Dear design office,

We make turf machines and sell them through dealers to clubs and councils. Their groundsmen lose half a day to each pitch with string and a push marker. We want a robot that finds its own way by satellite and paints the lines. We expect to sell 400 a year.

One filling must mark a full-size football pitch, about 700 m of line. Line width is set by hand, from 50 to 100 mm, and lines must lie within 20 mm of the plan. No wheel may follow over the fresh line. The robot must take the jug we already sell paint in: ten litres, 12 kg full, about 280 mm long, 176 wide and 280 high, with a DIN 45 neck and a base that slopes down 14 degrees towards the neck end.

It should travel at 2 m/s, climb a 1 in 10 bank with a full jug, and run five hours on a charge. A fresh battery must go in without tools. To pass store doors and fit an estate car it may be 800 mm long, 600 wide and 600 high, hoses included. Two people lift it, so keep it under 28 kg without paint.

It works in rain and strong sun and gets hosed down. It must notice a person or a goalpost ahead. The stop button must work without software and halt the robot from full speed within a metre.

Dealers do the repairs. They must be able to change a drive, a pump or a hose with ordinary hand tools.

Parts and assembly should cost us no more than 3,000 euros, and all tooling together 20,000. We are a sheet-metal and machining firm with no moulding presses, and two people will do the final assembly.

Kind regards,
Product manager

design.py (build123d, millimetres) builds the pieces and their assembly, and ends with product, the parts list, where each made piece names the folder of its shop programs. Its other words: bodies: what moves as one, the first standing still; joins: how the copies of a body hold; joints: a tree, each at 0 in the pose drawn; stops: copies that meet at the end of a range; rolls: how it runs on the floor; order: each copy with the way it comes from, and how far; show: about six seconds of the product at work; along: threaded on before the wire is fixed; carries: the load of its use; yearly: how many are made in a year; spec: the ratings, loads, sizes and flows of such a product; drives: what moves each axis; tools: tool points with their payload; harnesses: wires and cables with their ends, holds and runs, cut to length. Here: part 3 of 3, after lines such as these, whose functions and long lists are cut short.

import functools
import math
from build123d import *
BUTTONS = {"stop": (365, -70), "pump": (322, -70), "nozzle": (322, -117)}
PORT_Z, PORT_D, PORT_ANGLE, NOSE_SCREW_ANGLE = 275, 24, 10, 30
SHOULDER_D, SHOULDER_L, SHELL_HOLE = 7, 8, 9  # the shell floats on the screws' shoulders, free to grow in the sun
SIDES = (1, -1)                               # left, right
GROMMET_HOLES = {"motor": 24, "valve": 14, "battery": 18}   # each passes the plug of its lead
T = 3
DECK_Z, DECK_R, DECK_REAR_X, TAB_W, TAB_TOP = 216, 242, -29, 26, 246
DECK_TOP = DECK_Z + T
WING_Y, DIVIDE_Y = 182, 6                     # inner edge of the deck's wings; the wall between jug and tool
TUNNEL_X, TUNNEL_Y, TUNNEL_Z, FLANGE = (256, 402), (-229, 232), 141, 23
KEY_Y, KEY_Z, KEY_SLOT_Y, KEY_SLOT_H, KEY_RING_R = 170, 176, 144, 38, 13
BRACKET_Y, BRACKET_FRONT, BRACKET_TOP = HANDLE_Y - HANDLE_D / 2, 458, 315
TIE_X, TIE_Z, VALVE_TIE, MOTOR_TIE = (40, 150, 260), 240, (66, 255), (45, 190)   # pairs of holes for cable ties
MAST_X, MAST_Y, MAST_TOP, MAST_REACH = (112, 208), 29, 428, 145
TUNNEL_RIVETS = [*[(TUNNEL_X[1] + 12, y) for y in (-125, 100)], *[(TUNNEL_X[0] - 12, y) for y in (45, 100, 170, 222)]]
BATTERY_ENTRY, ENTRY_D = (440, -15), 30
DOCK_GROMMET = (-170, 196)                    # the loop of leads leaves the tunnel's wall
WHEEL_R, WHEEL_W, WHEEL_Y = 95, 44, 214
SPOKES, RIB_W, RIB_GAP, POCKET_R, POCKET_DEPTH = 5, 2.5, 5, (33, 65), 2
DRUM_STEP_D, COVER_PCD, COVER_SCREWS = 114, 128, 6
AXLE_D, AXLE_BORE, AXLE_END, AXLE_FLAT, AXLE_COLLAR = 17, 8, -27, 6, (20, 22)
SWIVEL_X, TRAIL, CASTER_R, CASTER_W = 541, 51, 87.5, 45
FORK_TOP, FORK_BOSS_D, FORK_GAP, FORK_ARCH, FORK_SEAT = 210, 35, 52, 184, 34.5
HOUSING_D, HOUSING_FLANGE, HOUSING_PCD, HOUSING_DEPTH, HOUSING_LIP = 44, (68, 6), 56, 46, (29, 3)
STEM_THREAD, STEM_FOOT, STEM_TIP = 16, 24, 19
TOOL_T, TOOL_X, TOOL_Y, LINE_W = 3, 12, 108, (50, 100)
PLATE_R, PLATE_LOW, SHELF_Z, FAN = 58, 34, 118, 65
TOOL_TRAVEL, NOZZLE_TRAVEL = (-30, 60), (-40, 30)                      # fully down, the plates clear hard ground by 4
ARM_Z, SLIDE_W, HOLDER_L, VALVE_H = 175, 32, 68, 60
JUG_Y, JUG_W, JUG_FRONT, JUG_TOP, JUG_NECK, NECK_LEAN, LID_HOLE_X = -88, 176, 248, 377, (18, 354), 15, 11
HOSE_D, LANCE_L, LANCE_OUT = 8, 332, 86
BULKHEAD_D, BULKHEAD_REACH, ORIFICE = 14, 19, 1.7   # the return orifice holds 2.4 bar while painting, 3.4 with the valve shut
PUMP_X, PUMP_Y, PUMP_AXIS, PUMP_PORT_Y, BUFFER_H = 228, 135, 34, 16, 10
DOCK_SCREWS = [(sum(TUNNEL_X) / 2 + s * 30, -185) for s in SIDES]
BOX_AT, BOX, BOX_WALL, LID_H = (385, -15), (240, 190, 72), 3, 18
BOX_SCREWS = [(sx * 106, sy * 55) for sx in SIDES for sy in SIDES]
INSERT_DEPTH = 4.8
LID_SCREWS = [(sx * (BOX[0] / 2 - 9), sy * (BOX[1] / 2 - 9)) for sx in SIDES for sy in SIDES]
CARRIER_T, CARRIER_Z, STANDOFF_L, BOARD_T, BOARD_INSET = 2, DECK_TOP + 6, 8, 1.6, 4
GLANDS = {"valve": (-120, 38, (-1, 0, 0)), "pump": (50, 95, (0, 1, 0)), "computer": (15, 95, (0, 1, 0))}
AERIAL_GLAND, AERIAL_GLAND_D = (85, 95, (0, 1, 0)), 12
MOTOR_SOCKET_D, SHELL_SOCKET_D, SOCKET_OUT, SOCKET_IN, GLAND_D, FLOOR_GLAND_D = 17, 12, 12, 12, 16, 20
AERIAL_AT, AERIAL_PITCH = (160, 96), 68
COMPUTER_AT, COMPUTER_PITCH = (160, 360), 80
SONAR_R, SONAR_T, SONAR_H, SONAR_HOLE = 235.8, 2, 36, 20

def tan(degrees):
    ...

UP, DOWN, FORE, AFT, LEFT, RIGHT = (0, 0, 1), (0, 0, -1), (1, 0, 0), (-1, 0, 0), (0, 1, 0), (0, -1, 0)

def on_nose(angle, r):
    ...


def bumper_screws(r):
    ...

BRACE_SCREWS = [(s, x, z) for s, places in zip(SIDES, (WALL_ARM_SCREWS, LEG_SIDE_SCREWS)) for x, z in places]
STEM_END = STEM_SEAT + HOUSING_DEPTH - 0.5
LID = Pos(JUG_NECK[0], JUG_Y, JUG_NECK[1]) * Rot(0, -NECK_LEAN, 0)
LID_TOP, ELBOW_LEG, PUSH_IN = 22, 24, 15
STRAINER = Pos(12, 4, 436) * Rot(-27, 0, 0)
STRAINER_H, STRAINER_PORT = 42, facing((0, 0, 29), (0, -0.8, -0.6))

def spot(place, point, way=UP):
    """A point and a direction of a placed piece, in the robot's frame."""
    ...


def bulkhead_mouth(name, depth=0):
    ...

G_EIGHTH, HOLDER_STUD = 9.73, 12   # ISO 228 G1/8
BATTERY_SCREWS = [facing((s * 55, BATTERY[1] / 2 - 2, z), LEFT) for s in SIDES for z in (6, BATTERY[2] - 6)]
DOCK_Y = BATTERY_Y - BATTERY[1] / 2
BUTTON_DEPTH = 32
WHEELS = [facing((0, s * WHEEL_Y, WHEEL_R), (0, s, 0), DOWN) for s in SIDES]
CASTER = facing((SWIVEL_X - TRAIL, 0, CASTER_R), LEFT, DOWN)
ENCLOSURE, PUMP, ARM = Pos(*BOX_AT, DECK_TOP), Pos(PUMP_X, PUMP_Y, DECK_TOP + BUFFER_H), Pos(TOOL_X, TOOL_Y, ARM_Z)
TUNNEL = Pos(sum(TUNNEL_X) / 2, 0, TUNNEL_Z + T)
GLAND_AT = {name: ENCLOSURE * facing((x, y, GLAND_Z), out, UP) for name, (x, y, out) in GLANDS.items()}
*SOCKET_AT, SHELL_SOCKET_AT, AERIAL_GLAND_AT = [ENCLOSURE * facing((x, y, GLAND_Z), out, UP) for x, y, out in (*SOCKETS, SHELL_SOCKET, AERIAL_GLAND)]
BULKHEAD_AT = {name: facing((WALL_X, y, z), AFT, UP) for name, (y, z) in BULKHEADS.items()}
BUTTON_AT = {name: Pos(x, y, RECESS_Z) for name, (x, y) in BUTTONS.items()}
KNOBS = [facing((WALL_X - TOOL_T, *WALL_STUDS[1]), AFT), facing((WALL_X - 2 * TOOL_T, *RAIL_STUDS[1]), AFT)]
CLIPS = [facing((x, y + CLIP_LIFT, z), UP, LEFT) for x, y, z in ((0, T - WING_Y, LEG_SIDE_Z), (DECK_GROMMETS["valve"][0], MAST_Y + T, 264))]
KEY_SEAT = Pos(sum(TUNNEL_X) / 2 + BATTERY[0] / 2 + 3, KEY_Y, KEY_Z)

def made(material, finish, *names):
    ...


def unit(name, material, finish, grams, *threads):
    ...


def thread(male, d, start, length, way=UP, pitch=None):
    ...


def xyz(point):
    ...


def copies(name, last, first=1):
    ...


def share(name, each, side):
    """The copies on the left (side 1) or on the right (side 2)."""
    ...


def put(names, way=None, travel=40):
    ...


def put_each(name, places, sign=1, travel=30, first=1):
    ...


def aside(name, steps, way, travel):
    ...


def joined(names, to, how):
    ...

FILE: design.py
# Screws without a lock nut go in with medium thread locker
STANDARD = {
    "CLINCH M4": ["Deck nut", "Aerial nut", "Computer nut"], "CLINCH M5": ["Nose nut"], "STANDOFF M5x4": ["Bumper nut"], "CLINCH M6": ["Housing nut", "Bracket nut", "Handle nut"],
    "STUD M5x16": ["Wall stud"], "STANDOFF M3x8": ["Standoff"], "ISO7380 M3x6": ["Board screw"], "ISO7380 M4x8": ["Computer screw", "Box screw"],
    "ISO7380 M4x10": ["Aerial screw"], "ISO7380 M4x12": ["Cover screw"], "ISO7380 M4x6": ["Carrier screw"], "ISO7380 M4x30": ["Lid screw"],
    "ISO7380 M5x12": ["Brace screw"], "ISO7380 M5x14": ["Dock screw"], "ISO7380 M5x16": ["Nose screw"], "ISO7380 M6x25": ["Axle screw"],
    "ISO7380 M6x30": ["Handle screw"], "ISO7380 M8x80": ["Caster bolt"], "ISO4762 M6x10": ["Bracket screw"], "ISO4762 M6x16": ["Housing screw"],
    "ISO4762 M6x20": ["Leg screw"], "ISO10642 M3x8": ["Hub cap screw"], "ISO10511 M4": ["Pump nut"], "ISO7040 M5": ["Guide nut"], "ISO7040 M8": ["Caster nut"], "ISO7040 M10": ["Stem nut"],
    "ISO7089 M10": ["Stem washer"],
    **{f"BEARING {size}": [f"{name} bearing inner", f"{name} bearing outer"] for name, size in (("Cover", 6903), ("Drum", 6001), ("Swivel", 6202), ("Caster", 608))}}
MOTOR = "frameless brushless outer-rotor motor 120 x 20, 27 slots, 30 poles, 36 V 150 W, 5 N m rated, 12 peak"
ENCODER = "magnetic ring encoder 50 x 38, 4096 counts, with three Hall outputs, zero taught after assembly"
CASTER_WHEEL = "caster wheel 175 x 45, three spokes, for 608 bearings"
PACK = "lithium-ion rack battery 36 V 11 Ah 400 Wh, with protection board, thermistor, key switch and lock"
DOCK = "rack battery dock with pilot, two floating 30 A contacts, with leads and plug"
CASE = "polycarbonate enclosure 240 x 190 x 90, IP66, mounting lugs, brass inserts, cut-outs to order, gasketed clear lid"
STOP = "emergency stop button 22 mm, low 38 mm head, twist release, 2 NC, IP65"
BUTTON = "push button 22 mm, momentary, 1 NO, IP67, "
JUG_LID = "vented jug lid with two push-in ports 8 and a free collar nut DIN 45"
G_PITCH = 0.907

pieces = {
    **made("aluminium 5052-H32", "aluminium", "Deck", "Battery tunnel", "Jug tray", "Tool wall", "Left handle bracket", "Right handle bracket", "Aerial bracket",
           "Sensor bracket", "Board carrier", "Nose plate"),
    **made("aluminium 6061-T6", "aluminium", "Leg", "Axle cap", "Hub cap", "Swivel housing", "Swivel outer spacer", "Handle plug"),
    **made("aluminium 6061-T6", "#1c1c1e paint", "Drum", "Motor cover"),
    **made("aluminium 6061-T4", "aluminium", "Handle"),
    **made("aluminium A356", "#1c1c1e paint", "Fork"),
    **made("stainless steel 303", "stainless steel", "Axle", "Swivel inner spacer", "Caster inner spacer", "Caster side spacer"),
    **made("stainless steel 304", "stainless steel", "Tool rail", "Nozzle slide", "Guide plate", "Suction tube"),
    **made("acetal (POM)", "black plastic", "Guide bush"),
    **made("ASA", "white plastic", "Shell"),
    **made("alloy steel 42CrMo4", "blackened steel", "Stem"),   # from quenched and tempered bar
    **made("FR4", "green", "Drive board", "Power board", "Control board"),
    **{n: {"bought": standard, "finish": "stainless steel"} for standard, names in STANDARD.items() for n in names},
    **{f"{n} rivet": unit("blind rivet 4.8 x 10, dome, aluminium, grip 4 to 6", "aluminium", "aluminium", 1.2) for n in ("Tunnel", "Bracket", "Wall", "Flange")},
    **{f"{n} rivet": unit("blind rivet 4.8 x 14, dome, aluminium, grip 8 to 10", "aluminium", "aluminium", 1.5) for n in ("Tray", "Corner")},
    "Nose rivet": unit("blind rivet 4.8 x 12, dome, aluminium, grip 6 to 8", "aluminium", "aluminium", 1.4),
    "Lap rivet": unit("blind rivet 4.8 x 16, dome, aluminium, grip 9 to 12", "aluminium", "aluminium", 1.7),
    "Tab rivet": {"bought": "RIVET 4x6", "material": "aluminium", "finish": "aluminium"},
    **{f"{n} grommet": unit(f"slit rubber grommet for a {GROMMET_HOLES[lead]} mm hole, bore 9.5, 3 mm panel", "rubber EPDM", "black rubber", grams)
       for n, lead, grams in (("Deck", "valve", 1), ("Wall", "valve", 1), ("Tunnel", "battery", 1.6), ("Wheel lead", "motor", 3.3))},
    "Bumper": unit("extruded hollow D fender 32 x 15, EPDM 70 Shore A, cut to 1570 and punched", "rubber EPDM", "black rubber", 600),
    "Bumper screw": unit("pan head shoulder screw M5, shoulder 7 x 8, hexagon socket", "stainless steel", "stainless steel", 5, thread(True, 5, -SHOULDER_L - 7, 7)),
    "Plate nut": unit("self-clinching nut M5, precipitation-hardened, for stainless sheet to HRB 90 (type SP)", "stainless steel", "stainless steel", 0.7, thread(False, 5, -0.9, 2.9)),
    "Rail stud": unit("self-clinching stud M5 x 16, precipitation-hardened, for stainless sheet to HRB 92 (type FHP)", "stainless steel", "stainless steel", 2.5, thread(True, 5, 2, 14)),
    "Plate pin": unit("slotted spring pin ISO 8752 5 x 6", "stainless spring steel 301", "stainless steel", 0.5),
    "Guide strip": unit("self-adhesive nylon wear strip 20 x 1.5, 290 long, one end bevelled", "PA6", "black plastic", 10),
    "Wear strip": unit("self-adhesive nylon wear strip 20 x 6, 340 long, one end bevelled", "PA6", "black plastic", 46),
    "Nose spacer": unit("spacer sleeve 8 x 5.3 x 5", "aluminium", "aluminium", 0.4),
    "Cable clip": unit("self-adhesive cable clip 16 x 16, for 4 to 5 mm", "PA6", "black plastic", 0.7),
    "Nose washer": unit("large washer M5, ISO 7093, 15 x 1.2", "stainless steel", "stainless steel", 1.4),
    "Nose seal": unit("rubber washer 5.3 x 15 x 2", "rubber EPDM", "black rubber", 0.4),
    "Stator": unit(MOTOR, "electrical steel", "copper", 950),
    "Magnet ring": unit(MOTOR, "steel", "steel", 360),
    "Stator key": unit("parallel key 5 x 5 x 10, DIN 6885 A", "steel C45", "steel", 2),
    "Encoder head": unit(ENCODER, "PBT", "black plastic", 5),
    "Encoder ring": unit(ENCODER, "ferrite", "dark grey plastic", 7),
    "Shaft seal": unit("shaft seal 17 x 25 x 4, NBR", "rubber NBR", "black rubber", 3),
    "Axle circlip": unit("shaft circlip DIN 471 12 x 1, groove 11.5 x 1.1", "spring steel", "blackened spring steel", 0.5),
    "Cover seal": {"bought": "ORING 117.5x1.5"},
    "Drive tyre": unit("solid rubber hub-motor tyre 190 x 44, block tread", "rubber NR", "black rubber", 600),
    "Caster rim": unit(CASTER_WHEEL, "PA6-GF30", "black plastic", 190),
    "Caster tyre": unit(CASTER_WHEEL, "rubber", "black rubber", 400),
    "Clamp knob": unit("star knob 25, M5 threaded bush", "PA6", "black plastic", 8, thread(False, 5, 0, 14)),
    "Thumb screw": unit("knurled thumb screw M5 x 8, with collar, head 20 x 11.5", "stainless steel", "stainless steel", 15, thread(True, 5, -8, 8)),
    "Valve": unit("coaxial solenoid valve 2/2 NC, G1/8, 12 V 6 W, 6 bar", "PPS-GF40", "black plastic", 170,
                  *[thread(False, G_EIGHTH, z, 10, pitch=G_PITCH) for z in (0, VALVE_H - 10)]),

    "Valve connector": unit("push-in connector G1/8 to 6 mm, 16 mm spanner", "acetal (POM)", "white plastic", 5, thread(True, G_EIGHTH, -7, 7, pitch=G_PITCH)),
    "Nozzle holder": unit("nozzle extension G1/8 with thread sealant to M16x1, 68 long", "stainless steel", "stainless steel", 75,
                          thread(True, G_EIGHTH, 0, HOLDER_STUD, pitch=G_PITCH), thread(True, 16, -HOLDER_L, 12, pitch=1)),
    "Nozzle": unit(f"even flat-fan spray tip, {FAN} degrees, 0.4 l/min at 3 bar", "acetal (POM)", "red plastic", 1),
    "Nozzle cap": unit("nozzle cap nut M16x1", "acetal (POM)", "black plastic", 4, thread(False, 16, -2, 11, pitch=1)),
    "Pump": unit("self-priming diaphragm pump 12 V 24 W, 2 l/min at 3 bar, built-in bypass from 4.5 bar, push-in ports 8", "PP", "black plastic", 650),
    "Pump mount": unit("rubber buffer 15 x 10, studs M4", "rubber NR", "black rubber", 6, thread(True, 4, -6, 6), thread(True, 4, BUFFER_H, 10)),
    "Tee": unit("push-in stem tee 8 x 6 x 8", "acetal (POM)", "black plastic", 10),
    **{n: unit(name, "acetal (POM)", "black plastic", 14, thread(True, BULKHEAD_D, -14, 14, pitch=1)) for n, name in (
        ("Suction bulkhead", "push-in bulkhead elbow 8"), ("Return restrictor", f"push-in bulkhead elbow 8 with {ORIFICE} orifice"), ("Feed bulkhead", "push-in bulkhead elbow 6"))},
    "Bulkhead nut": unit("panel nut M14x1", "brass", "nickel", 3, thread(False, BULKHEAD_D, 0, 4, pitch=1)),
    "Paint jug": unit("paint jug 10 l, DIN 45 neck", "HDPE", "#ecebe4 plastic", 380, thread(True, 45, tuple(spot(LID, (0, 0, 3))[0]), LID_TOP - 6, LID.z_axis.direction, 4)),
    "Jug lid": unit(JUG_LID, "HDPE", "white plastic", 8),
    "Lid collar": unit(JUG_LID, "HDPE", "white plastic", 10, thread(False, 45, 3, LID_TOP - 6, pitch=4)),
    "Hose elbow": unit("push-in elbow 8", "acetal (POM)", "black plastic", 9),
    "Strainer": unit("line strainer 50 mesh, push-in 8 to stem 8", "PP", "black plastic", 35),
    **{n: unit(f"polyurethane hose 8 x 6, {length} long", "TPU", "white plastic", round(length / 38, 1))
       for n, length in (("Strainer hose", 95), ("Suction hose", 235), ("Return hose", 520))},
    "Hose tie": unit("cable tie 100 x 4", "PA6", "black plastic", 0.4),
    "Battery": unit(PACK, "ABS", "black plastic", 3000, *[thread(False, 3, tuple(p.position), 10, RIGHT) for p in BATTERY_SCREWS]),
    "Lock bolt": unit(PACK, "steel", "steel", 8),
    "Battery key": unit(PACK, "steel", "black plastic", 10),
    "Spare key": unit(PACK, "steel", "black plastic", 7),
    "Key ring": unit(PACK, "spring steel", "nickel", 1.3),
    "Battery screw": unit(PACK, "steel", "zinc steel", 0.6, thread(True, 3, -8, 8)),
    "Battery dock": unit(DOCK, "PA6-GF30", "black plastic", 150, *[thread(False, 5, (s * 30, DOCK_SCREWS[0][1] - DOCK_Y, 0), 12) for s in SIDES]),
    "Dock contact": unit(DOCK, "brass", "brass", 4),
    "Electronics box": unit(CASE, "PC", "light grey plastic", 400, *[thread(False, 4, (x, y, BOX[2]), 16, DOWN) for x, y in LID_SCREWS],
                            *[thread(False, 4, (x, y, CARRIER_Z - DECK_TOP), INSERT_DEPTH, DOWN) for x, y in BOX_SCREWS]),
    "Box lid": unit(CASE, "PC", "clear", 210),
    "Cable gland": unit("split cable gland M16x1.5 for cables with plugs, 4 to 5", "PA6", "black plastic", 7, thread(True, GLAND_D, -8, 8, pitch=1.5)),
    "Aerial gland": unit("split cable gland M12x1.5 for cables with plugs, 2 to 5", "PA6", "black plastic", 4, thread(True, AERIAL_GLAND_D, -8, 8, pitch=1.5)),
    "Aerial gland nut": unit("gland lock nut M12x1.5", "PA6", "black plastic", 1, thread(False, AERIAL_GLAND_D, 0, 4, pitch=1.5)),
    "Gland nut": unit("gland lock nut M16x1.5", "PA6", "black plastic", 1, thread(False, GLAND_D, 0, 4, pitch=1.5)),
    "Battery gland": unit("split cable gland M20x1.5 for cables with plugs, two-hole insert", "PA6", "black plastic", 11, thread(True, FLOOR_GLAND_D, -8, 8, pitch=1.5)),
    "Battery gland nut": unit("gland lock nut M20x1.5", "PA6", "black plastic", 2, thread(False, FLOOR_GLAND_D, 0, 5, pitch=1.5)),
    "Motor socket": unit("M17 hybrid panel socket, 3 power contacts 14 A and 7 signal contacts, 63 V, IP67, rear mount, with leads", "brass", "nickel", 30,
                         thread(True, MOTOR_SOCKET_D, -2, SOCKET_OUT + 2, pitch=1)),
    "Socket nut": unit("panel nut M17x1", "brass", "nickel", 3, thread(False, MOTOR_SOCKET_D, 0, 3, pitch=1)),
    "Shell socket": unit("M12 panel socket, 17 poles, 30 V 1.5 A, IP67, rear mount, with leads", "brass", "nickel", 14, thread(True, SHELL_SOCKET_D, -2, SOCKET_OUT + 2, pitch=1)),
    "Shell socket nut": unit("panel nut M12x1", "brass", "nickel", 2, thread(False, SHELL_SOCKET_D, 0, 3, pitch=1)),
    "Satellite aerial": unit("active multi-band GNSS patch aerial, 82 x 60 x 22", "ASA", "black plastic", 170),
    "Computer": unit("sealed Linux computer with 4G modem and Bluetooth, 5 V 5 W", "aluminium", "dark grey paint", 260),
    "Ultrasonic sensor": unit("potted ultrasonic range sensor 16 mm, 40 kHz, 5 V", "PBT", "black plastic", 12),
    "Sensor sleeve": unit("rubber sleeve for a 16 mm ultrasonic sensor", "rubber EPDM", "black rubber", 3),
    "Stop head": unit(STOP, "PA6", "red plastic", 12),
    "Pump button cap": unit(BUTTON + "yellow", "PA6", "yellow plastic", 4),
    "Nozzle button cap": unit(BUTTON + "blue", "PA6", "blue plastic", 4),
    **{n: unit(name, "PA6", finish, 24, thread(True, 22, -13, 13, pitch=1.5)) for n, name, finish in (
        ("Stop button", STOP, "chrome"), ("Pump button", BUTTON + "yellow", "black plastic"), ("Nozzle button", BUTTON + "blue", "black plastic"))},
    "Button nut": unit("panel nut M22x1.5", "PA6", "grey plastic", 3, thread(False, 22, 0, 6, pitch=1.5)),
}
for name in pieces:
    if name.endswith("rivet"):
        pieces[name]["set"] = True
    if name.endswith(("hose", "tie")):
        pieces[name]["flexible"] = True
pieces["Stem"]["threads"] = [thread(True, STEM_THREAD, -STEM_FOOT, STEM_FOOT - 4), thread(True, 10, STEM_END + 3, STEM_TIP - 3)]
pieces["Fork"]["threads"] = [thread(False, STEM_THREAD, FORK_ARCH, FORK_TOP - FORK_ARCH)]


def wheel_body(k):
    return [*[f"{n}-{k}" for n in ("Drum", "Motor cover", "Magnet ring", "Encoder ring", "Cover bearing outer", "Drum bearing outer", "Shaft seal", "Cover seal",
                                   "Drive tyre", "Hub cap")], *share("Cover screw", COVER_SCREWS, k), *share("Hub cap screw", SPOKES, k)]


def wheel_joins(k):
    # The inner rings slide on the axle. The outer rings are set with retaining compound as well as pressed
    return [[f"{a}-{k}", f"{b}-{k}", how] for a, b, how in (
        ("Stator", "Axle", "glue"), ("Axle circlip", "Axle", "snap"), ("Encoder head", "Stator", "glue"),
        ("Cover bearing outer", "Motor cover", "press"), ("Drum bearing outer", "Drum", "press"), ("Shaft seal", "Motor cover", "press"),
        ("Magnet ring", "Drum", "glue"), ("Encoder ring", "Motor cover", "glue"), ("Drive tyre", "Drum", "press"))]


def wheel_steps(k, s):
    out, back = (0, s, 0), (0, -s, 0)
    motor = [put(f"Axle-{k}"), put(f"Stator key-{k}", DOWN),
             *aside(f"stator {k}", [put(f"Stator-{k}"), put(f"Encoder head-{k}", back)], out, 50),
             *aside(f"cover {k}", [put(f"Motor cover-{k}"), put([f"Cover bearing inner-{k}", f"Cover bearing outer-{k}"], out), put(f"Shaft seal-{k}", back),
                                   put(f"Encoder ring-{k}", out), put(f"Cover seal-{k}", out)], back, 50),
             *aside(f"drum {k}", [put(f"Drum-{k}"), put([f"Drum bearing inner-{k}", f"Drum bearing outer-{k}"], out), put(f"Magnet ring-{k}", back),
                                  put(f"Drive tyre-{k}", back, 60)], out, 60),
             put(share("Cover screw", COVER_SCREWS, k), back), put(f"Axle circlip-{k}", out), put(f"Hub cap-{k}", out), put(share("Hub cap screw", SPOKES, k), out)]
    braces = [f"Brace screw-{n}" for n, (side, _, _) in enumerate(BRACE_SCREWS, 1) if side == s]
    return [put(f"Leg-{k}", DOWN, 60), put(share("Leg screw", 2, k), UP), put(braces, back),
            *aside(f"hub motor {k}", motor, DOWN, 60), put(f"Axle cap-{k}", DOWN), put(share("Axle screw", 2, k), DOWN)]


def bearing_copies(name, k):
    return [f"{name} bearing inner-{k}", f"{name} bearing outer-{k}"]


bodies = {
    "chassis": ["Deck-1"],
    "left wheel": wheel_body(1),
    "right wheel": wheel_body(2),
    "fork": ["Fork-1", "Stem-1", "Stem washer-1", "Stem nut-1", "Swivel inner spacer-1", *copies("Swivel bearing inner", 2), "Caster bolt-1", "Caster nut-1",
             "Caster inner spacer-1", *copies("Caster side spacer", 2), *copies("Caster bearing inner", 2)],
    "caster wheel": ["Caster rim-1", "Caster tyre-1", *copies("Caster bearing outer", 2)],
    "spray tool": ["Tool rail-1", *copies("Rail stud", 3), *share("Guide bush", 2, 2), *share("Guide nut", 2, 2), "Clamp knob-2"],
    "nozzle": ["Nozzle slide-1", "Nozzle holder-1", "Nozzle-1", "Nozzle cap-1", "Valve-1", "Valve connector-1"],
    **{name: [f"Guide plate-{k}", *share("Plate nut", 2, k), *share("Plate pin", 2, k), *share("Thumb screw", 2, k)] for k, name in ((1, "left plate"), (2, "right plate"))},
    "stop head": ["Stop head-1"], "pump cap": ["Pump button cap-1"], "nozzle cap": ["Nozzle button cap-1"], "key": ["Battery key-1", "Key ring-1", "Spare key-1"], "bolt": ["Lock bolt-1"],
}

joins = [
    # Self-clinching nuts, studs and standoffs hold by the sheet that flows into their knurl and groove
    *joined(copies("Bumper nut", 15) + copies("Bracket nut", 4) + copies("Deck nut", 8), "Deck-1", "press"), *joined(copies("Housing nut", 4), "Nose plate-1", "press"),
    *joined(share("Handle nut", 4, 1), "Left handle bracket-1", "press"), *joined(share("Handle nut", 4, 2), "Right handle bracket-1", "press"),
    *joined(copies("Aerial nut", 2) + copies("Computer nut", 2), "Aerial bracket-1", "press"), *joined(copies("Nose nut", 2), "Sensor bracket-1", "press"),
    *joined(copies("Wall stud", 3), "Tool wall-1", "press"), *joined(copies("Rail stud", 3), "Tool rail-1", "press"),
    *[join for k in (1, 2) for join in joined(share("Plate nut", 2, k) + share("Plate pin", 2, k), f"Guide plate-{k}", "press")],
    *joined(copies("Standoff", 16), "Board carrier-1", "press"),
    *wheel_joins(1), *wheel_joins(2),
    *joined(share("Handle plug", 2, 1), "Handle-1", "glue"), *joined(share("Handle plug", 2, 2), "Handle-2", "glue"), ["Wear strip-1", "Deck-1", "glue"],
    *joined(copies("Guide strip", 2), "Battery tunnel-1", "glue"), *joined(["Battery key-1", "Spare key-1"], "Key ring-1", "linked"),
    ["Stem-1", "Fork-1", "glue"],   # high-strength thread locker
    *joined(copies("Swivel bearing outer", 2), "Swivel housing-1", "press"), *joined(copies("Caster bearing outer", 2), "Caster rim-1", "press"),
    *[[f"Ultrasonic sensor-{k}", f"Sensor sleeve-{k}", "press"] for k in (1, 2)],
    ["Paint jug-1", "Jug tray-1", "rests"], ["Cable clip-1", "Jug tray-1", "glue"], ["Cable clip-2", "Aerial bracket-1", "glue"],
    # Push-in fittings grip by a toothed collet and seal by an O-ring, not by interference
    *joined(["Suction tube-1", "Return hose-1"], "Jug lid-1", "press"), *joined(["Suction tube-1", "Strainer hose-1"], "Hose elbow-1", "press"),
    *joined(["Strainer-1", "Suction hose-1"], "Hose elbow-2", "press"), ["Strainer hose-1", "Strainer-1", "press"], ["Tee-1", "Pump-1", "press"],
    ["Suction hose-1", "Suction bulkhead-1", "press"], ["Return hose-1", "Return restrictor-1", "press"], ["Hose tie-1", "Return hose-1", "tie"],
]

PLATE_TRAVEL = (LINE_W[1] - LINE_W[0]) / 2
joints = [
    *[{"name": name, "type": "hinge", "on": "chassis", "moves": name, "at": [0, s * (WHEEL_Y + WHEEL_W / 2), WHEEL_R], "axis": LEFT}
      for name, s in zip(("left wheel", "right wheel"), SIDES)],
    {"name": "swivel", "type": "hinge", "on": "chassis", "moves": "fork", "at": [SWIVEL_X, 0, DECK_TOP + HOUSING_DEPTH / 2], "axis": UP},
    {"name": "caster wheel", "type": "hinge", "on": "fork", "moves": "caster wheel", "at": xyz(CASTER.position), "axis": LEFT},
    {"name": "tool height", "type": "slide", "on": "chassis", "moves": "spray tool", "at": xyz(KNOBS[0].position), "axis": UP, "range": TOOL_TRAVEL,
     "holds_by": ["Clamp knob-1", "Tool rail-1"]},
    {"name": "nozzle height", "type": "slide", "on": "spray tool", "moves": "nozzle", "at": xyz(KNOBS[1].position), "axis": UP, "range": NOZZLE_TRAVEL,
     "holds_by": ["Clamp knob-2", "Nozzle slide-1"]},
    *[{"name": name, "type": "slide", "on": "spray tool", "moves": name, "at": [TOOL_X, TOOL_Y + s * LINE_W[1] / 2, SHELF_Z], "axis": [0, -s, 0],
       "range": [0, PLATE_TRAVEL], "holds_by": [f"Thumb screw-{2 - s}", "Tool rail-1"]} for name, s in zip(("left plate", "right plate"), SIDES)],
    *[{"name": f"{name} button", "type": "slide", "on": "chassis", "moves": body, "at": xyz(BUTTON_AT[name].position), "axis": DOWN, "range": [0, 3]}
      for name, body in zip(BUTTONS, ("stop head", "pump cap", "nozzle cap"))],
    # The key throws the bolt inside the lock, which holds it; each has a joint of its own here
    {"name": "battery key", "type": "hinge", "on": "chassis", "moves": "key", "at": xyz(KEY_SEAT.position), "axis": FORE, "range": [-90, 0]},
    {"name": "lock bolt", "type": "slide", "on": "chassis", "moves": "bolt", "at": xyz(TUNNEL.position + (0, KEY_Y, 0)), "axis": UP, "range": [0, 5],
     "holds_by": ["Lock bolt-1", "Battery-1"]},
]

stops = [
    *[{"joint": "tool height", "at": at, "between": ["Tool rail-1", f"Guide bush-{k}"]} for at, k in zip(TOOL_TRAVEL, (2, 1))],
    *[{"joint": "nozzle height", "at": at, "between": ["Nozzle slide-1", f"Guide bush-{k}"]} for at, k in zip(NOZZLE_TRAVEL, (4, 3))],
    *[{"joint": name, "at": at, "between": [f"Thumb screw-{k}", "Tool rail-1"]} for name, k in (("left plate", 1), ("right plate", 3)) for at in (0, PLATE_TRAVEL)],
]

RIM_PLACES = bumper_screws(DECK_R)
NOSE_SCREWS, NOSE_PORTS = on_nose(NOSE_SCREW_ANGLE, SONAR_R), on_nose(PORT_ANGLE, SONAR_R)
order = [
    # Chassis, in a jig; the rivet holes are reamed through together
    put("Deck-1"), *put_each("Bumper nut", RIM_PLACES, -1), put(copies("Bracket nut", 4) + copies("Deck nut", 8), DOWN), put("Wear strip-1", DOWN),
    *aside("nose plate", [put("Nose plate-1"), put(copies("Housing nut", 4), DOWN)], DOWN, 40), put(copies("Nose rivet", 4), UP),
    *aside("tunnel", [put("Battery tunnel-1"), put("Guide strip-1", FORE), put("Guide strip-2", AFT), put(["Battery dock-1", *copies("Dock contact", 2)], UP, 90),
                      put(copies("Dock screw", 2), DOWN), put("Tunnel grommet-1", FORE)], DOWN, 60),
    put(copies("Tunnel rivet", len(TUNNEL_RIVETS)), UP), *aside("tray", [put("Jug tray-1"), put(copies("Tab rivet", 2), RIGHT)], DOWN, 130),
    *aside("left bracket", [put("Left handle bracket-1"), put(share("Handle nut", 4, 1), RIGHT)], UP, 60),
    *aside("right bracket", [put("Right handle bracket-1"), put(share("Handle nut", 4, 2), LEFT)], UP, 60),
    *aside("aerial bracket", [put("Aerial bracket-1"), put(copies("Aerial nut", 2), DOWN), put(copies("Computer nut", 2), RIGHT),
                              put("Cable clip-2", LEFT, 130)], UP, 60),
    put(copies("Bracket rivet", 3) + copies("Tray rivet", 5) + copies("Corner rivet", 2) + copies("Lap rivet", 2), UP), put(copies("Bracket screw", 4), UP),
    *aside("tool wall", [put("Tool wall-1"), put(copies("Wall stud", 3), FORE),
                         put(["Suction bulkhead-1", "Return restrictor-1", "Feed bulkhead-1"], AFT), put(copies("Bulkhead nut", 3), FORE)], AFT, 150),
    put(copies("Wall rivet", 3), AFT), put(copies("Flange rivet", 2), RIGHT), put("Cable clip-1", LEFT, 120),
    # Drive wheels and caster
    *wheel_steps(1, 1), *wheel_steps(2, -1),
    *aside("swivel", [put("Swivel housing-1"), put(bearing_copies("Swivel", 2), DOWN, 50), put(["Swivel inner spacer-1", "Swivel outer spacer-1"], DOWN),
                      put(bearing_copies("Swivel", 1), DOWN)], UP, 50), put(copies("Housing screw", 4), UP, 60),
    *aside("caster", [put("Fork-1"), put("Stem-1", UP),
                      *aside("caster wheel", [put(["Caster rim-1", "Caster tyre-1"]), put(bearing_copies("Caster", 1), LEFT), put("Caster inner spacer-1", RIGHT, 60),
                                              put(bearing_copies("Caster", 2), RIGHT), put("Caster side spacer-1", LEFT), put("Caster side spacer-2", RIGHT)], DOWN, 120),
                      put("Caster bolt-1", RIGHT, 100), put("Caster nut-1", LEFT)], DOWN, 90), put("Stem washer-1", UP), put("Stem nut-1", UP),
    # Electronics and pump. The floor gland is tightened round the battery leads above the deck, before deck and carrier surround its hexagons
    *aside("box", [put("Electronics box-1"), put("Battery gland-1", DOWN, 20), put("Battery gland nut-1", UP, 90)], UP, 60), put(copies("Box screw", 4), UP, 120),
    *aside("carrier", [put("Board carrier-1"), put(copies("Standoff", 16), DOWN)], UP, 100), put(copies("Carrier screw", 4), UP, 100),
    put([*copies("Drive board", 2), "Power board-1", "Control board-1"], UP, 100), put(copies("Board screw", 16), UP, 100),
    *put_each("Motor socket", SOCKET_AT, -1), *put_each("Socket nut", SOCKET_AT, 1, 20),
    *put_each("Shell socket", [SHELL_SOCKET_AT], -1), *put_each("Shell socket nut", [SHELL_SOCKET_AT], 1, 20),
    put("Computer-1", LEFT, 60), put(copies("Computer screw", 2), LEFT), put("Satellite aerial-1", UP), put(copies("Aerial screw", 2), UP),
    put(copies("Pump mount", 4), UP), *aside("pump", [put("Pump-1"), put("Tee-1", AFT)], UP, 100), put(copies("Pump nut", 4), UP, 70),
    # Spray tool
    *aside("spray tool", [
        put("Tool rail-1"), put(copies("Rail stud", 3), FORE),
        *[step for k in (1, 2) for step in aside(f"plate {k}", [put(f"Guide plate-{k}"), put(share("Plate nut", 2, k) + share("Plate pin", 2, k), DOWN)], DOWN, 40)],
        put(copies("Thumb screw", 4), UP),
        put("Nozzle slide-1", AFT), put([*share("Guide bush", 2, 2), "Clamp knob-2"], AFT), put(share("Guide nut", 2, 2), AFT),
        put("Nozzle holder-1", DOWN, 90), put("Valve-1", UP), put("Valve connector-1", UP), put("Nozzle-1", DOWN), put("Nozzle cap-1", DOWN)], AFT, 160),
    put([*share("Guide bush", 2, 1), "Clamp knob-1"], AFT), put(share("Guide nut", 2, 1), AFT),
    *[step for k in (1, 2) for step in aside(f"handle {k}", [put(f"Handle-{k}"), put(share("Handle plug", 2, k), DOWN, 100)], UP, 120)],
    put(share("Handle screw", 4, 1), LEFT), put(share("Handle screw", 4, 2), RIGHT),
    # The harnesses are laid; slit grommets and split glands close round them
    put(["Deck grommet-1", "Wheel lead grommet-1"], DOWN, 12), put(["Wall grommet-1", "Wheel lead grommet-2"], FORE, 12),
    *put_each("Cable gland", GLAND_AT.values(), 1, 12), *put_each("Gland nut", GLAND_AT.values(), -1, 12),
    put("Aerial gland-1", LEFT, 12), put("Aerial gland nut-1", RIGHT, 12),
    put("Box lid-1", UP), put(copies("Lid screw", 4), UP),
    # Shell
    *aside("shell", [
        put("Shell-1"), put(["Stop button-1", "Stop head-1"], UP, 60), put(["Pump button-1", "Pump button cap-1"], UP, 60),
        put(["Nozzle button-1", "Nozzle button cap-1"], UP, 60), put(copies("Button nut", 3), DOWN),
        *aside("sensors", [put("Sensor bracket-1"), *put_each("Nose nut", NOSE_SCREWS, -1), *put_each("Sensor sleeve", NOSE_PORTS),
                           *put_each("Ultrasonic sensor", NOSE_PORTS, -1), *put_each("Nose spacer", NOSE_SCREWS)], AFT, 60),
        *put_each("Nose seal", NOSE_SCREWS), *put_each("Nose washer", NOSE_SCREWS), *put_each("Nose screw", NOSE_SCREWS)], UP, 260),
    put("Bumper-1", FORE, 450), *put_each("Bumper screw", RIM_PLACES),
    # Battery and paint. The lock bolt travels drawn back inside the battery, and is thrown once that is home
    put(["Battery-1", *copies("Battery screw", 4), *bodies["key"]], LEFT, 420), put("Lock bolt-1", DOWN),
    put("Paint jug-1", UP, 380), put(["Jug lid-1", "Lid collar-1"], LID.z_axis.direction), put("Suction tube-1", LID.z_axis.direction, 280),
    put("Hose elbow-1", LID.z_axis.direction), {"put": ["Strainer hose-1"], "in_place": "threaded"},
    put("Strainer-1", -(STRAINER * STRAINER_PORT).z_axis.direction), put("Hose elbow-2", STRAINER.z_axis.direction),
    {"put": ["Suction hose-1"], "in_place": "threaded"}, {"put": ["Return hose-1"], "in_place": "threaded"}, {"put": ["Hose tie-1"], "in_place": "tied"},
]


# Supply rails
#   VBAT  36 V, 12 A (21 A peak): battery with its key switch, dock, harness Battery, 20 A fuse and reverse-polarity clamp on the power board
#   +36V  behind the stop relay (20 A, 200 V DC) and its 33 ohm precharge: harnesses Left supply and Right supply to the drive boards (4.5 A each, 10 A peak)
#   +12V  5 A converter behind the stop relay: pump (2 A, 3.3 A resettable fuse, harness Pump) and valve (0.5 A, 1.1 A resettable fuse, harness Valve), each on a low-side switch
#   +5V   3 A converter ahead of the relay: control board (harness Control), computer (Computer); stop circuit and ultrasonic sensors on a 0.5 A resettable fuse each (Shell socket, Shell)
# Each hub motor's phases, Hall outputs and encoder reach its own drive board (Left motor and Left socket, Right motor and Right socket),
# which the control board commands (Left link, Right link).
# The stop button has two channels. One contact opens the relay's coil and ends the precharge. The other drops STOP_OK, which runs by copper alone (Control, both links) to the drive boards:
# their gates go off, and their brake relays fall and short the windings through resistors, as they do without power. The drives report their bus voltage, which shows a welded relay.
# The control board drops ARM at a stop, and closes the relay only when that voltage is within 4 V of the battery's.
# Buttons and ultrasonic sensors are on harness Shell, whose one plug is reached through the jug bay. The aerial is on harness Aerial.

WIRING_STEP = "Handle screw-8"
M8_PINS = {"brown": 1, "white": 2, "blue": 3, "black": 4}   # IEC 61076-2-104; the 3-pole plug has no pin 2


def on_board(name, ref, **more):
    return {"board": name, "ref": ref, **more}


def end(on, by, at, out, **more):
    return {"on": on, "by": by, "at": xyz(at), "out": xyz(out), **more}


def gland(copy, nut, place):
    at, along = spot(place, (0, 0, 7))
    return {"by": copy, "at": xyz(at), "along": xyz(along), "after": nut}


def cable_gland(name):
    k = list(GLANDS).index(name) + 1
    return gland(f"Cable gland-{k}", f"Gland nut-{k}", GLAND_AT[name])


def clip(k):
    return {"by": f"Cable clip-{k}", "at": xyz(CLIPS[k - 1].position), "along": UP}


def leads(a, b, size, amps, nets, first=(1, 1)):
    """Wires from pin to pin; nets reads "net:colour net:colour"."""
    return [[net, f"{a}.{first[0] + k}", f"{b}.{first[1] + k}", f"{size} {colour}", amps] for k, (net, colour) in enumerate(n.split(":") for n in nets.split())]


def cable(kind, d, a, b, amps, nets, pins=None):
    """Cores from pin to like pin, or at b to the pin that pins gives for their colour."""
    return {"kind": kind, "d": d, "from": a, "to": b,
            "cores": [[net, str(k), str(pins[colour] if pins else k), colour, amps] for k, (net, colour) in enumerate((n.split(":") for n in nets.split()), 1)]}


def harness(name, ends, runs, holds=None, after=WIRING_STEP, **contents):
    return {"name": name, "after": after, "ends": ends, "holds": holds or {}, "runs": runs, **contents}


def sleeved(*via):
    return {"via": list(via), "cover": "sleeve"}


def motor_harnesses(side, k, holds, outside, inside):
    """The motor's own lead, drawn through the axle before the motor is closed and given its plug on the bench; and the leads from the socket to the drive board."""
    wheel, board, socket = WHEELS[k - 1], f"Drive board-{k}", f"Motor socket-{k}"
    mouth, along = spot(wheel, (0, 0, AXLE_END + 10))
    phases, signals = "U:yellow V:green W:blue", "+5V:red GND:black HA:orange HB:violet HC:grey EA:white EB:brown"
    return [harness(f"{side} motor", {"motor": end(f"Stator-{k}", "lead", *spot(wheel, (13, 0, 18), (-1, 0, -0.2)), row=FORE, pitch=0.4),
                                      "plug": end(socket, "M17 10", *spot(SOCKET_AT[k - 1], (0, 0, SOCKET_OUT)), fitted_in_place=True, after=WIRING_STEP)},
                    [["motor", 43, xyz(spot(wheel, (0, 0, 5))[0]), "potting"], sleeved("potting", *outside, "plug")],
                    {"potting": {"by": "glue", "on": f"Axle-{k}", "at": xyz(mouth), "along": xyz(along)}, **{n: {**h, "after": WIRING_STEP} for n, h in holds.items()}},
                    f"@stator {k}",
                    wires=leads("plug", "motor", "AWG20 PTFE", 4.5, phases) + leads("plug", "motor", "AWG28 PTFE", 0.03, signals, (4, 4))),
            harness(f"{side} socket", {"socket": end(socket, "lead", *spot(SOCKET_AT[k - 1], (0, 0, -SOCKET_IN), DOWN), row=UP, pitch=0.6),
                                       "phases": on_board(board, "J2"), "sensors": on_board(board, "J3")},
                    [["socket", *inside[0], "phases"], ["socket", *inside[1], "sensors"]],
                    wires=leads("phases", "socket", "AWG20 PTFE", 4.5, phases) + leads("sensors", "socket", "AWG28 PTFE", 0.03, signals, (1, 4)))]


POWER, CONTROL = "Power board-1", "Control board-1"
STOP_NETS = "+5V_STOP:red COIL_HI:orange STOP_FEED:violet STOP_OK:grey"
KEY_NETS = ("KEY_PUMP:yellow GND:black", "KEY_NOZZLE:blue GND:black")
SONAR_NETS = ("+5V_SONAR:red GND:black TRIG_L:yellow ECHO_L:white", "+5V_SONAR:red GND:black TRIG_R:green ECHO_R:brown")
TIE_Y = BRACKET_Y - T - 2.3
harnesses = [
    harness("Battery", {"dock": end("Battery dock-1", "lead", (sum(TUNNEL_X) / 2 + 50, *DOCK_GROMMET), FORE, row=LEFT, pitch=4), "plug": on_board(POWER, "J1", after=WIRING_STEP)},
            [["dock", 280, [405, *DOCK_GROMMET], [432, -158, 182], [432, -135, 152], [424, -95, 145], [420, -52, 160], [436, -21, 181], "seal", 107, [440, -15, 262], [437, -26, 278], "plug"]],
            {"seal": {"by": "Battery gland-1", "at": [*BATTERY_ENTRY, DECK_TOP - 7], "along": UP, "after": "Battery gland nut-1"}}, "Dock screw-2",
            wires=leads("plug", "dock", "AWG14 silicone", 12, "GND:black VBAT:black")),
    # The left lead's two grommets are slit, and its plug passes their holes
    *motor_harnesses("Left", 1, {"tie": {"tie": "Tool wall-1", "at": [MOTOR_TIE[0], WING_Y - T - 2.3, MOTOR_TIE[1]], "along": FORE}},
                     [136, [0, 176, 110], [3, 173, 160], [22, 173, 185], "tie", 330, [88, 158, 194], [130, 142, 178], [175, 105, 166], [203, 75, 190], [205, 72, 218], [190, 68, 243], [178, 58, 262]],
                     [[40, [289, 47, 265]], [65, [288, 30, 262]]]),
    *motor_harnesses("Right", 2, {"clip": clip(1), **{f"tie{k}": {"tie": "Right handle bracket-1", "at": [x, -TIE_Y, TIE_Z], "along": FORE} for k, x in enumerate(TIE_X, 1)}},
                     [115, [0, -174, 112], "clip", 92, [10, -186, 236], "tie1", 111, "tie2", 111, "tie3", 115, [315, -198, 243], [337, -192, 263]],
                     [[85, [318, -62, 270]], [75, [315, -79, 262]]]),
    *[harness(name, {"a": on_board(POWER, ref), "b": on_board(f"Drive board-{k}", "J1")}, [["a", length, via, "b"]], wires=leads("a", "b", "AWG16 silicone", 4.5, "GND:black +36V:red"))
      for name, k, ref, length, via in (("Left supply", 1, "J2", 112, [387, -3, 278]), ("Right supply", 2, "J3", 70, [387, -55, 274]))],
    *[harness(name, {"a": on_board(CONTROL, ref, keyed="length"), "b": on_board(f"Drive board-{k}", "J4", keyed="length")}, [{"via": ["a", length, via, "b"], "cover": "twisted"}],
              wires=leads("a", "b", "AWG26", 0.02, f"GND:black RX_{name[0]}>TX:white TX_{name[0]}>RX:green STOP_OK:grey"))
      for name, k, ref, length, via in (("Left link", 1, "J2", 70, [386, 20, 262]), ("Right link", 2, "J3", 128, [378, -34, 262]))],
    harness("Control", {"a": on_board(POWER, "J7"), "b": on_board(CONTROL, "J1")}, [["a", 100, [478, -14, 266], "b"]],
            wires=leads("a", "b", "AWG22", 1.5, "+5V:red GND:black") + leads("a", "b", "AWG26", 0.02, "PUMP:yellow VALVE:blue ARM:orange STOP_OK:white V_BAT:grey", (3, 3))),
    harness("Pump", {"plug": on_board(POWER, "J4"), "pump": end("Pump-1", "Superseal 2", *spot(PUMP, (143, 0, PUMP_AXIS + 8), FORE))},
            [["plug", 210, [398, -68, 282], [425, 0, 286], "gland", 85, [424, 128, 271], "pump"]], {"gland": cable_gland("pump")},
            cables=[cable("2x0.5 cable", 4.8, "plug", "pump", 2, "+12V:red PUMP_LO:black")]),
    harness("Valve", {"plug": on_board(POWER, "J5"), "coil": end("Valve-1", "M8 3", *spot(ARM, (-24, 0, TOOL_T + 50)))},
            [["plug", 210, [378, -62, 284], [320, 5, 284], "gland", 105, [200, 34, 288], "clip",
              250, [175, 49, 218], [155, 45, 186], [115, 38, 190], [88, 36, 194], [62, 24, 215], "tie", 250, [25, 60, 350], "coil"]],
            {"gland": cable_gland("valve"), "clip": clip(2), "tie": {"tie": "Tool wall-1", "at": [VALVE_TIE[0], DIVIDE_Y + T + 2.2, VALVE_TIE[1]], "along": UP}},
            cables=[cable("2x0.25 flex cable", 4, "plug", "coil", 0.5, "+12V_VALVE:brown VALVE_LO:blue", M8_PINS)]),
    harness("Computer", {"plug": on_board(CONTROL, "J4"), "port": end("Computer-1", "M8 4", (COMPUTER_AT[0] + 42, MAST_Y + T + 13, COMPUTER_AT[1] - 22), FORE)},
            [["plug", 64, "gland", 260, [385, 128, 300], [330, 100, 330], "port"]], {"gland": cable_gland("computer")},
            cables=[cable("4x0.25 cable", 4.4, "plug", "port", 1, "+5V:brown GND:blue TX_C:white RX_C:black", M8_PINS)]),
    harness("Aerial", {"plug": on_board(CONTROL, "J7", by="SMA"), "aerial": end("Satellite aerial-1", "SMA", (AERIAL_AT[0] + 30, AERIAL_AT[1], MAST_TOP + 7), FORE)},
            [["plug", 60, "gland", 368, [455, 130, 300], [330, 115, 390], "aerial"]], {"gland": gland("Aerial gland-1", "Aerial gland nut-1", AERIAL_GLAND_AT)},
            cables=[{"kind": "coax RG174", "d": 2.8, "from": "plug", "to": "aerial", "amps": 0.02}]),
    harness("Shell socket", {"socket": end("Shell socket-1", "lead", *spot(SHELL_SOCKET_AT, (0, 0, -SOCKET_IN), DOWN), row=UP, pitch=0.4),
                             "stop": on_board(POWER, "J6"), "keys": on_board(CONTROL, "J6", keyed="length"), "sonar": on_board(CONTROL, "J5")},
            [["socket", 110, [305, -84, 279], [340, -88, 287], "wall"], ["wall", 60, "fork"], ["fork", 75, [458, -66, 276], "stop"], ["fork", 110, [418, -30, 274], "keys"],
             ["fork", 115, [452, -30, 278], "sonar"]],
            {"wall": {"by": "tape", "on": "Electronics box-1", "at": [385, -104, 280], "along": FORE}, "fork": {"at": [430, -80, 280], "along": [0.5, 0.85, 0]}},
            wires=leads("stop", "socket", "AWG26", 0.11, STOP_NETS) + leads("keys", "socket", "AWG26", 0.01, " ".join(KEY_NETS), (1, 5))
            + leads("sonar", "socket", "AWG26", 0.03, " ".join(SONAR_NETS), (1, 9))),
    harness("Shell", {"plug": end("Shell socket-1", "M12 17", *spot(SHELL_SOCKET_AT, (0, 0, SOCKET_OUT)), after="Bumper screw-15"),
                      **{f"{name} button": end(f"{name.capitalize()} button-1", f"JST XH {pins}", *spot(BUTTON_AT[name], (0, 0, -BUTTON_DEPTH), DOWN), row=FORE, keyed="wire colour")
                         for name, pins in zip(BUTTONS, (4, 2, 2))},
                      **{name: end(f"Ultrasonic sensor-{k}", "JST PH 4", *spot(NOSE_PORTS[k - 1], (0, 0, -20), DOWN), row=UP, keyed="length") for k, name in ((1, "left"), (2, "right"))}},
            [sleeved("plug", 145, [294, -182, 295], [300, -176, 345], "side"), sleeved("side", 115, [362, -170, 372], "recess"),
             *[["recess", 115, [x + 14, y - 12, 360], f"{name} button"] for name, (x, y) in BUTTONS.items()],
             sleeved("side", 130, "bow"), sleeved("bow", 130, "nose"), ["nose", 120, [530, -45, 295], "right"],
             ["nose", 115, [547, -65, 321], "front"], ["front", 120, [530, 38, 295], "left"]],
            {name: {"by": "tape", "on": "Shell-1", "at": at, "along": along} for name, at, along in (
                ("side", [335, -202, 366.5], [1, 0, -0.1]), ("bow", [455, -187, 349.5], [0.87, 0.47, -0.17]), ("nose", [540, -102, 329.5], [0.48, 0.87, -0.13]),
                ("recess", [358, -124, 413], LEFT), ("front", [555, 0, 342], LEFT))},
            "Nose screw-2",
            wires=leads("plug", "stop button", "AWG26", 0.11, STOP_NETS)
            + leads("plug", "pump button", "AWG26", 0.01, KEY_NETS[0], (5, 1)) + leads("plug", "nozzle button", "AWG26", 0.01, KEY_NETS[1], (7, 1))
            + leads("plug", "left", "AWG26", 0.03, SONAR_NETS[0], (9, 1)) + leads("plug", "right", "AWG26", 0.03, SONAR_NETS[1], (13, 1))),
    # Paint hoses behind the tool wall, and the loop to the valve
    *[harness(f"{name.capitalize()} line", {"a": end(on, "fitting", *spot(PUMP, at, out)), "b": end(to, "fitting", *spot(BULKHEAD_AT[name], (0, 0, -18), DOWN))}, [["a", length, "b"]],
              cables=[{"kind": f"white PU hose {d}x{d - 2}", "d": d, "from": "a", "to": "b"}])
      for name, on, at, out, to, d, length in (("suction", "Pump-1", (-18, PUMP_PORT_Y, PUMP_AXIS), AFT, "Suction bulkhead-1", 8, 130),
                                               ("return", "Tee-1", (-12, -PUMP_PORT_Y, PUMP_AXIS + ELBOW_LEG), UP, "Return restrictor-1", 8, 150),
                                               ("feed", "Tee-1", (-34, -PUMP_PORT_Y, PUMP_AXIS), AFT, "Feed bulkhead-1", 6, 125))],
    harness("Nozzle line", {"a": end("Feed bulkhead-1", "fitting", bulkhead_mouth("feed"), UP), "b": end("Valve connector-1", "fitting", *spot(ARM, (0, 0, TOOL_T + VALVE_H + 20)))},
            [["a", 220, [40, 78, 360], "b"]], cables=[{"kind": "white PU hose 6x4", "d": 6, "from": "a", "to": "b"}]),
]


def nozzle_setting(width):
    """With the tool fully down, the nozzle height at which the fan lands this wide."""
    return round(width / 2 / tan(FAN / 2) - (ARM_Z - HOLDER_L - 10 + TOOL_TRAVEL[0]))


product = {
    "name": "Sports field line marking robot",
    "yearly": 400,
    "pieces": pieces, "bodies": bodies, "joins": joins, "joints": joints, "stops": stops, "order": order, "harnesses": harnesses,
    # Direct drive: 1206 degrees a second on a 190 wheel is 2 m/s
    "drives": [{"joint": name, "by": [f"Stator-{k}", f"Magnet ring-{k}"], "rated": 5, "peak": 12, "speed": 1206} for k, name in ((1, "left wheel"), (2, "right wheel"))],
    "rolls": {"along": FORE, "wheels": [["left wheel", "Drive tyre-1"], ["right wheel", "Drive tyre-2"], ["caster wheel", "Caster tyre-1"]]},
    "tools": [{"on": "Jug tray-1", "at": [135, JUG_Y, 250], "payload_kg": 12}],
    "carries": [{"on": ["Jug tray-1"], "newtons": 120}],
    "spec": {"size": [710, 525, None], "grams": 25000, "volts": 36, "watts": 80, "run_hours": 5, "flows": [
        {"of": "water-based paint", "bar": bar, "in": xyz(inlet[0]), "out": xyz(outlet[0]), "bore": clear} for bar, clear, inlet, outlet in (
            (0, 4, spot(LID, (-LID_HOLE_X, 0, LANCE_OUT - LANCE_L + 2)), spot(BULKHEAD_AT["suction"], (0, 0, -16))),
            (3.4, 1.5, spot(BULKHEAD_AT["return"], (0, 0, -16)), spot(LID, (LID_HOLE_X, 0, LID_TOP - PUSH_IN + 2))),
            (3, 0.9, spot(ARM, (0, 0, TOOL_T + VALVE_H + 18)), spot(ARM, (0, 0, -HOLDER_L - 8))))]},
    "show": [
        {"move": {"tool height": 60, "pump button": 3, "nozzle button": 3}, "seconds": 0.7},
        {"move": {"roll": 250, "pump button": 0, "nozzle button": 0}, "seconds": 1},
        {"move": {"tool height": TOOL_TRAVEL[0], "nozzle height": nozzle_setting(LINE_W[1])}, "seconds": 0.6},
        {"move": {"roll": 700}, "seconds": 1.2, "steady": True},
        {"move": {"nozzle height": nozzle_setting(LINE_W[0]), "left plate": PLATE_TRAVEL, "right plate": PLATE_TRAVEL}, "seconds": 0.6},
        {"move": {"swivel": 180, "roll": 550}, "seconds": 0.9},
        {"move": {"swivel": 360, "roll": 700}, "seconds": 0.7},
        {"move": {"roll": 1000}, "seconds": 0.8, "steady": True},
    ],
}
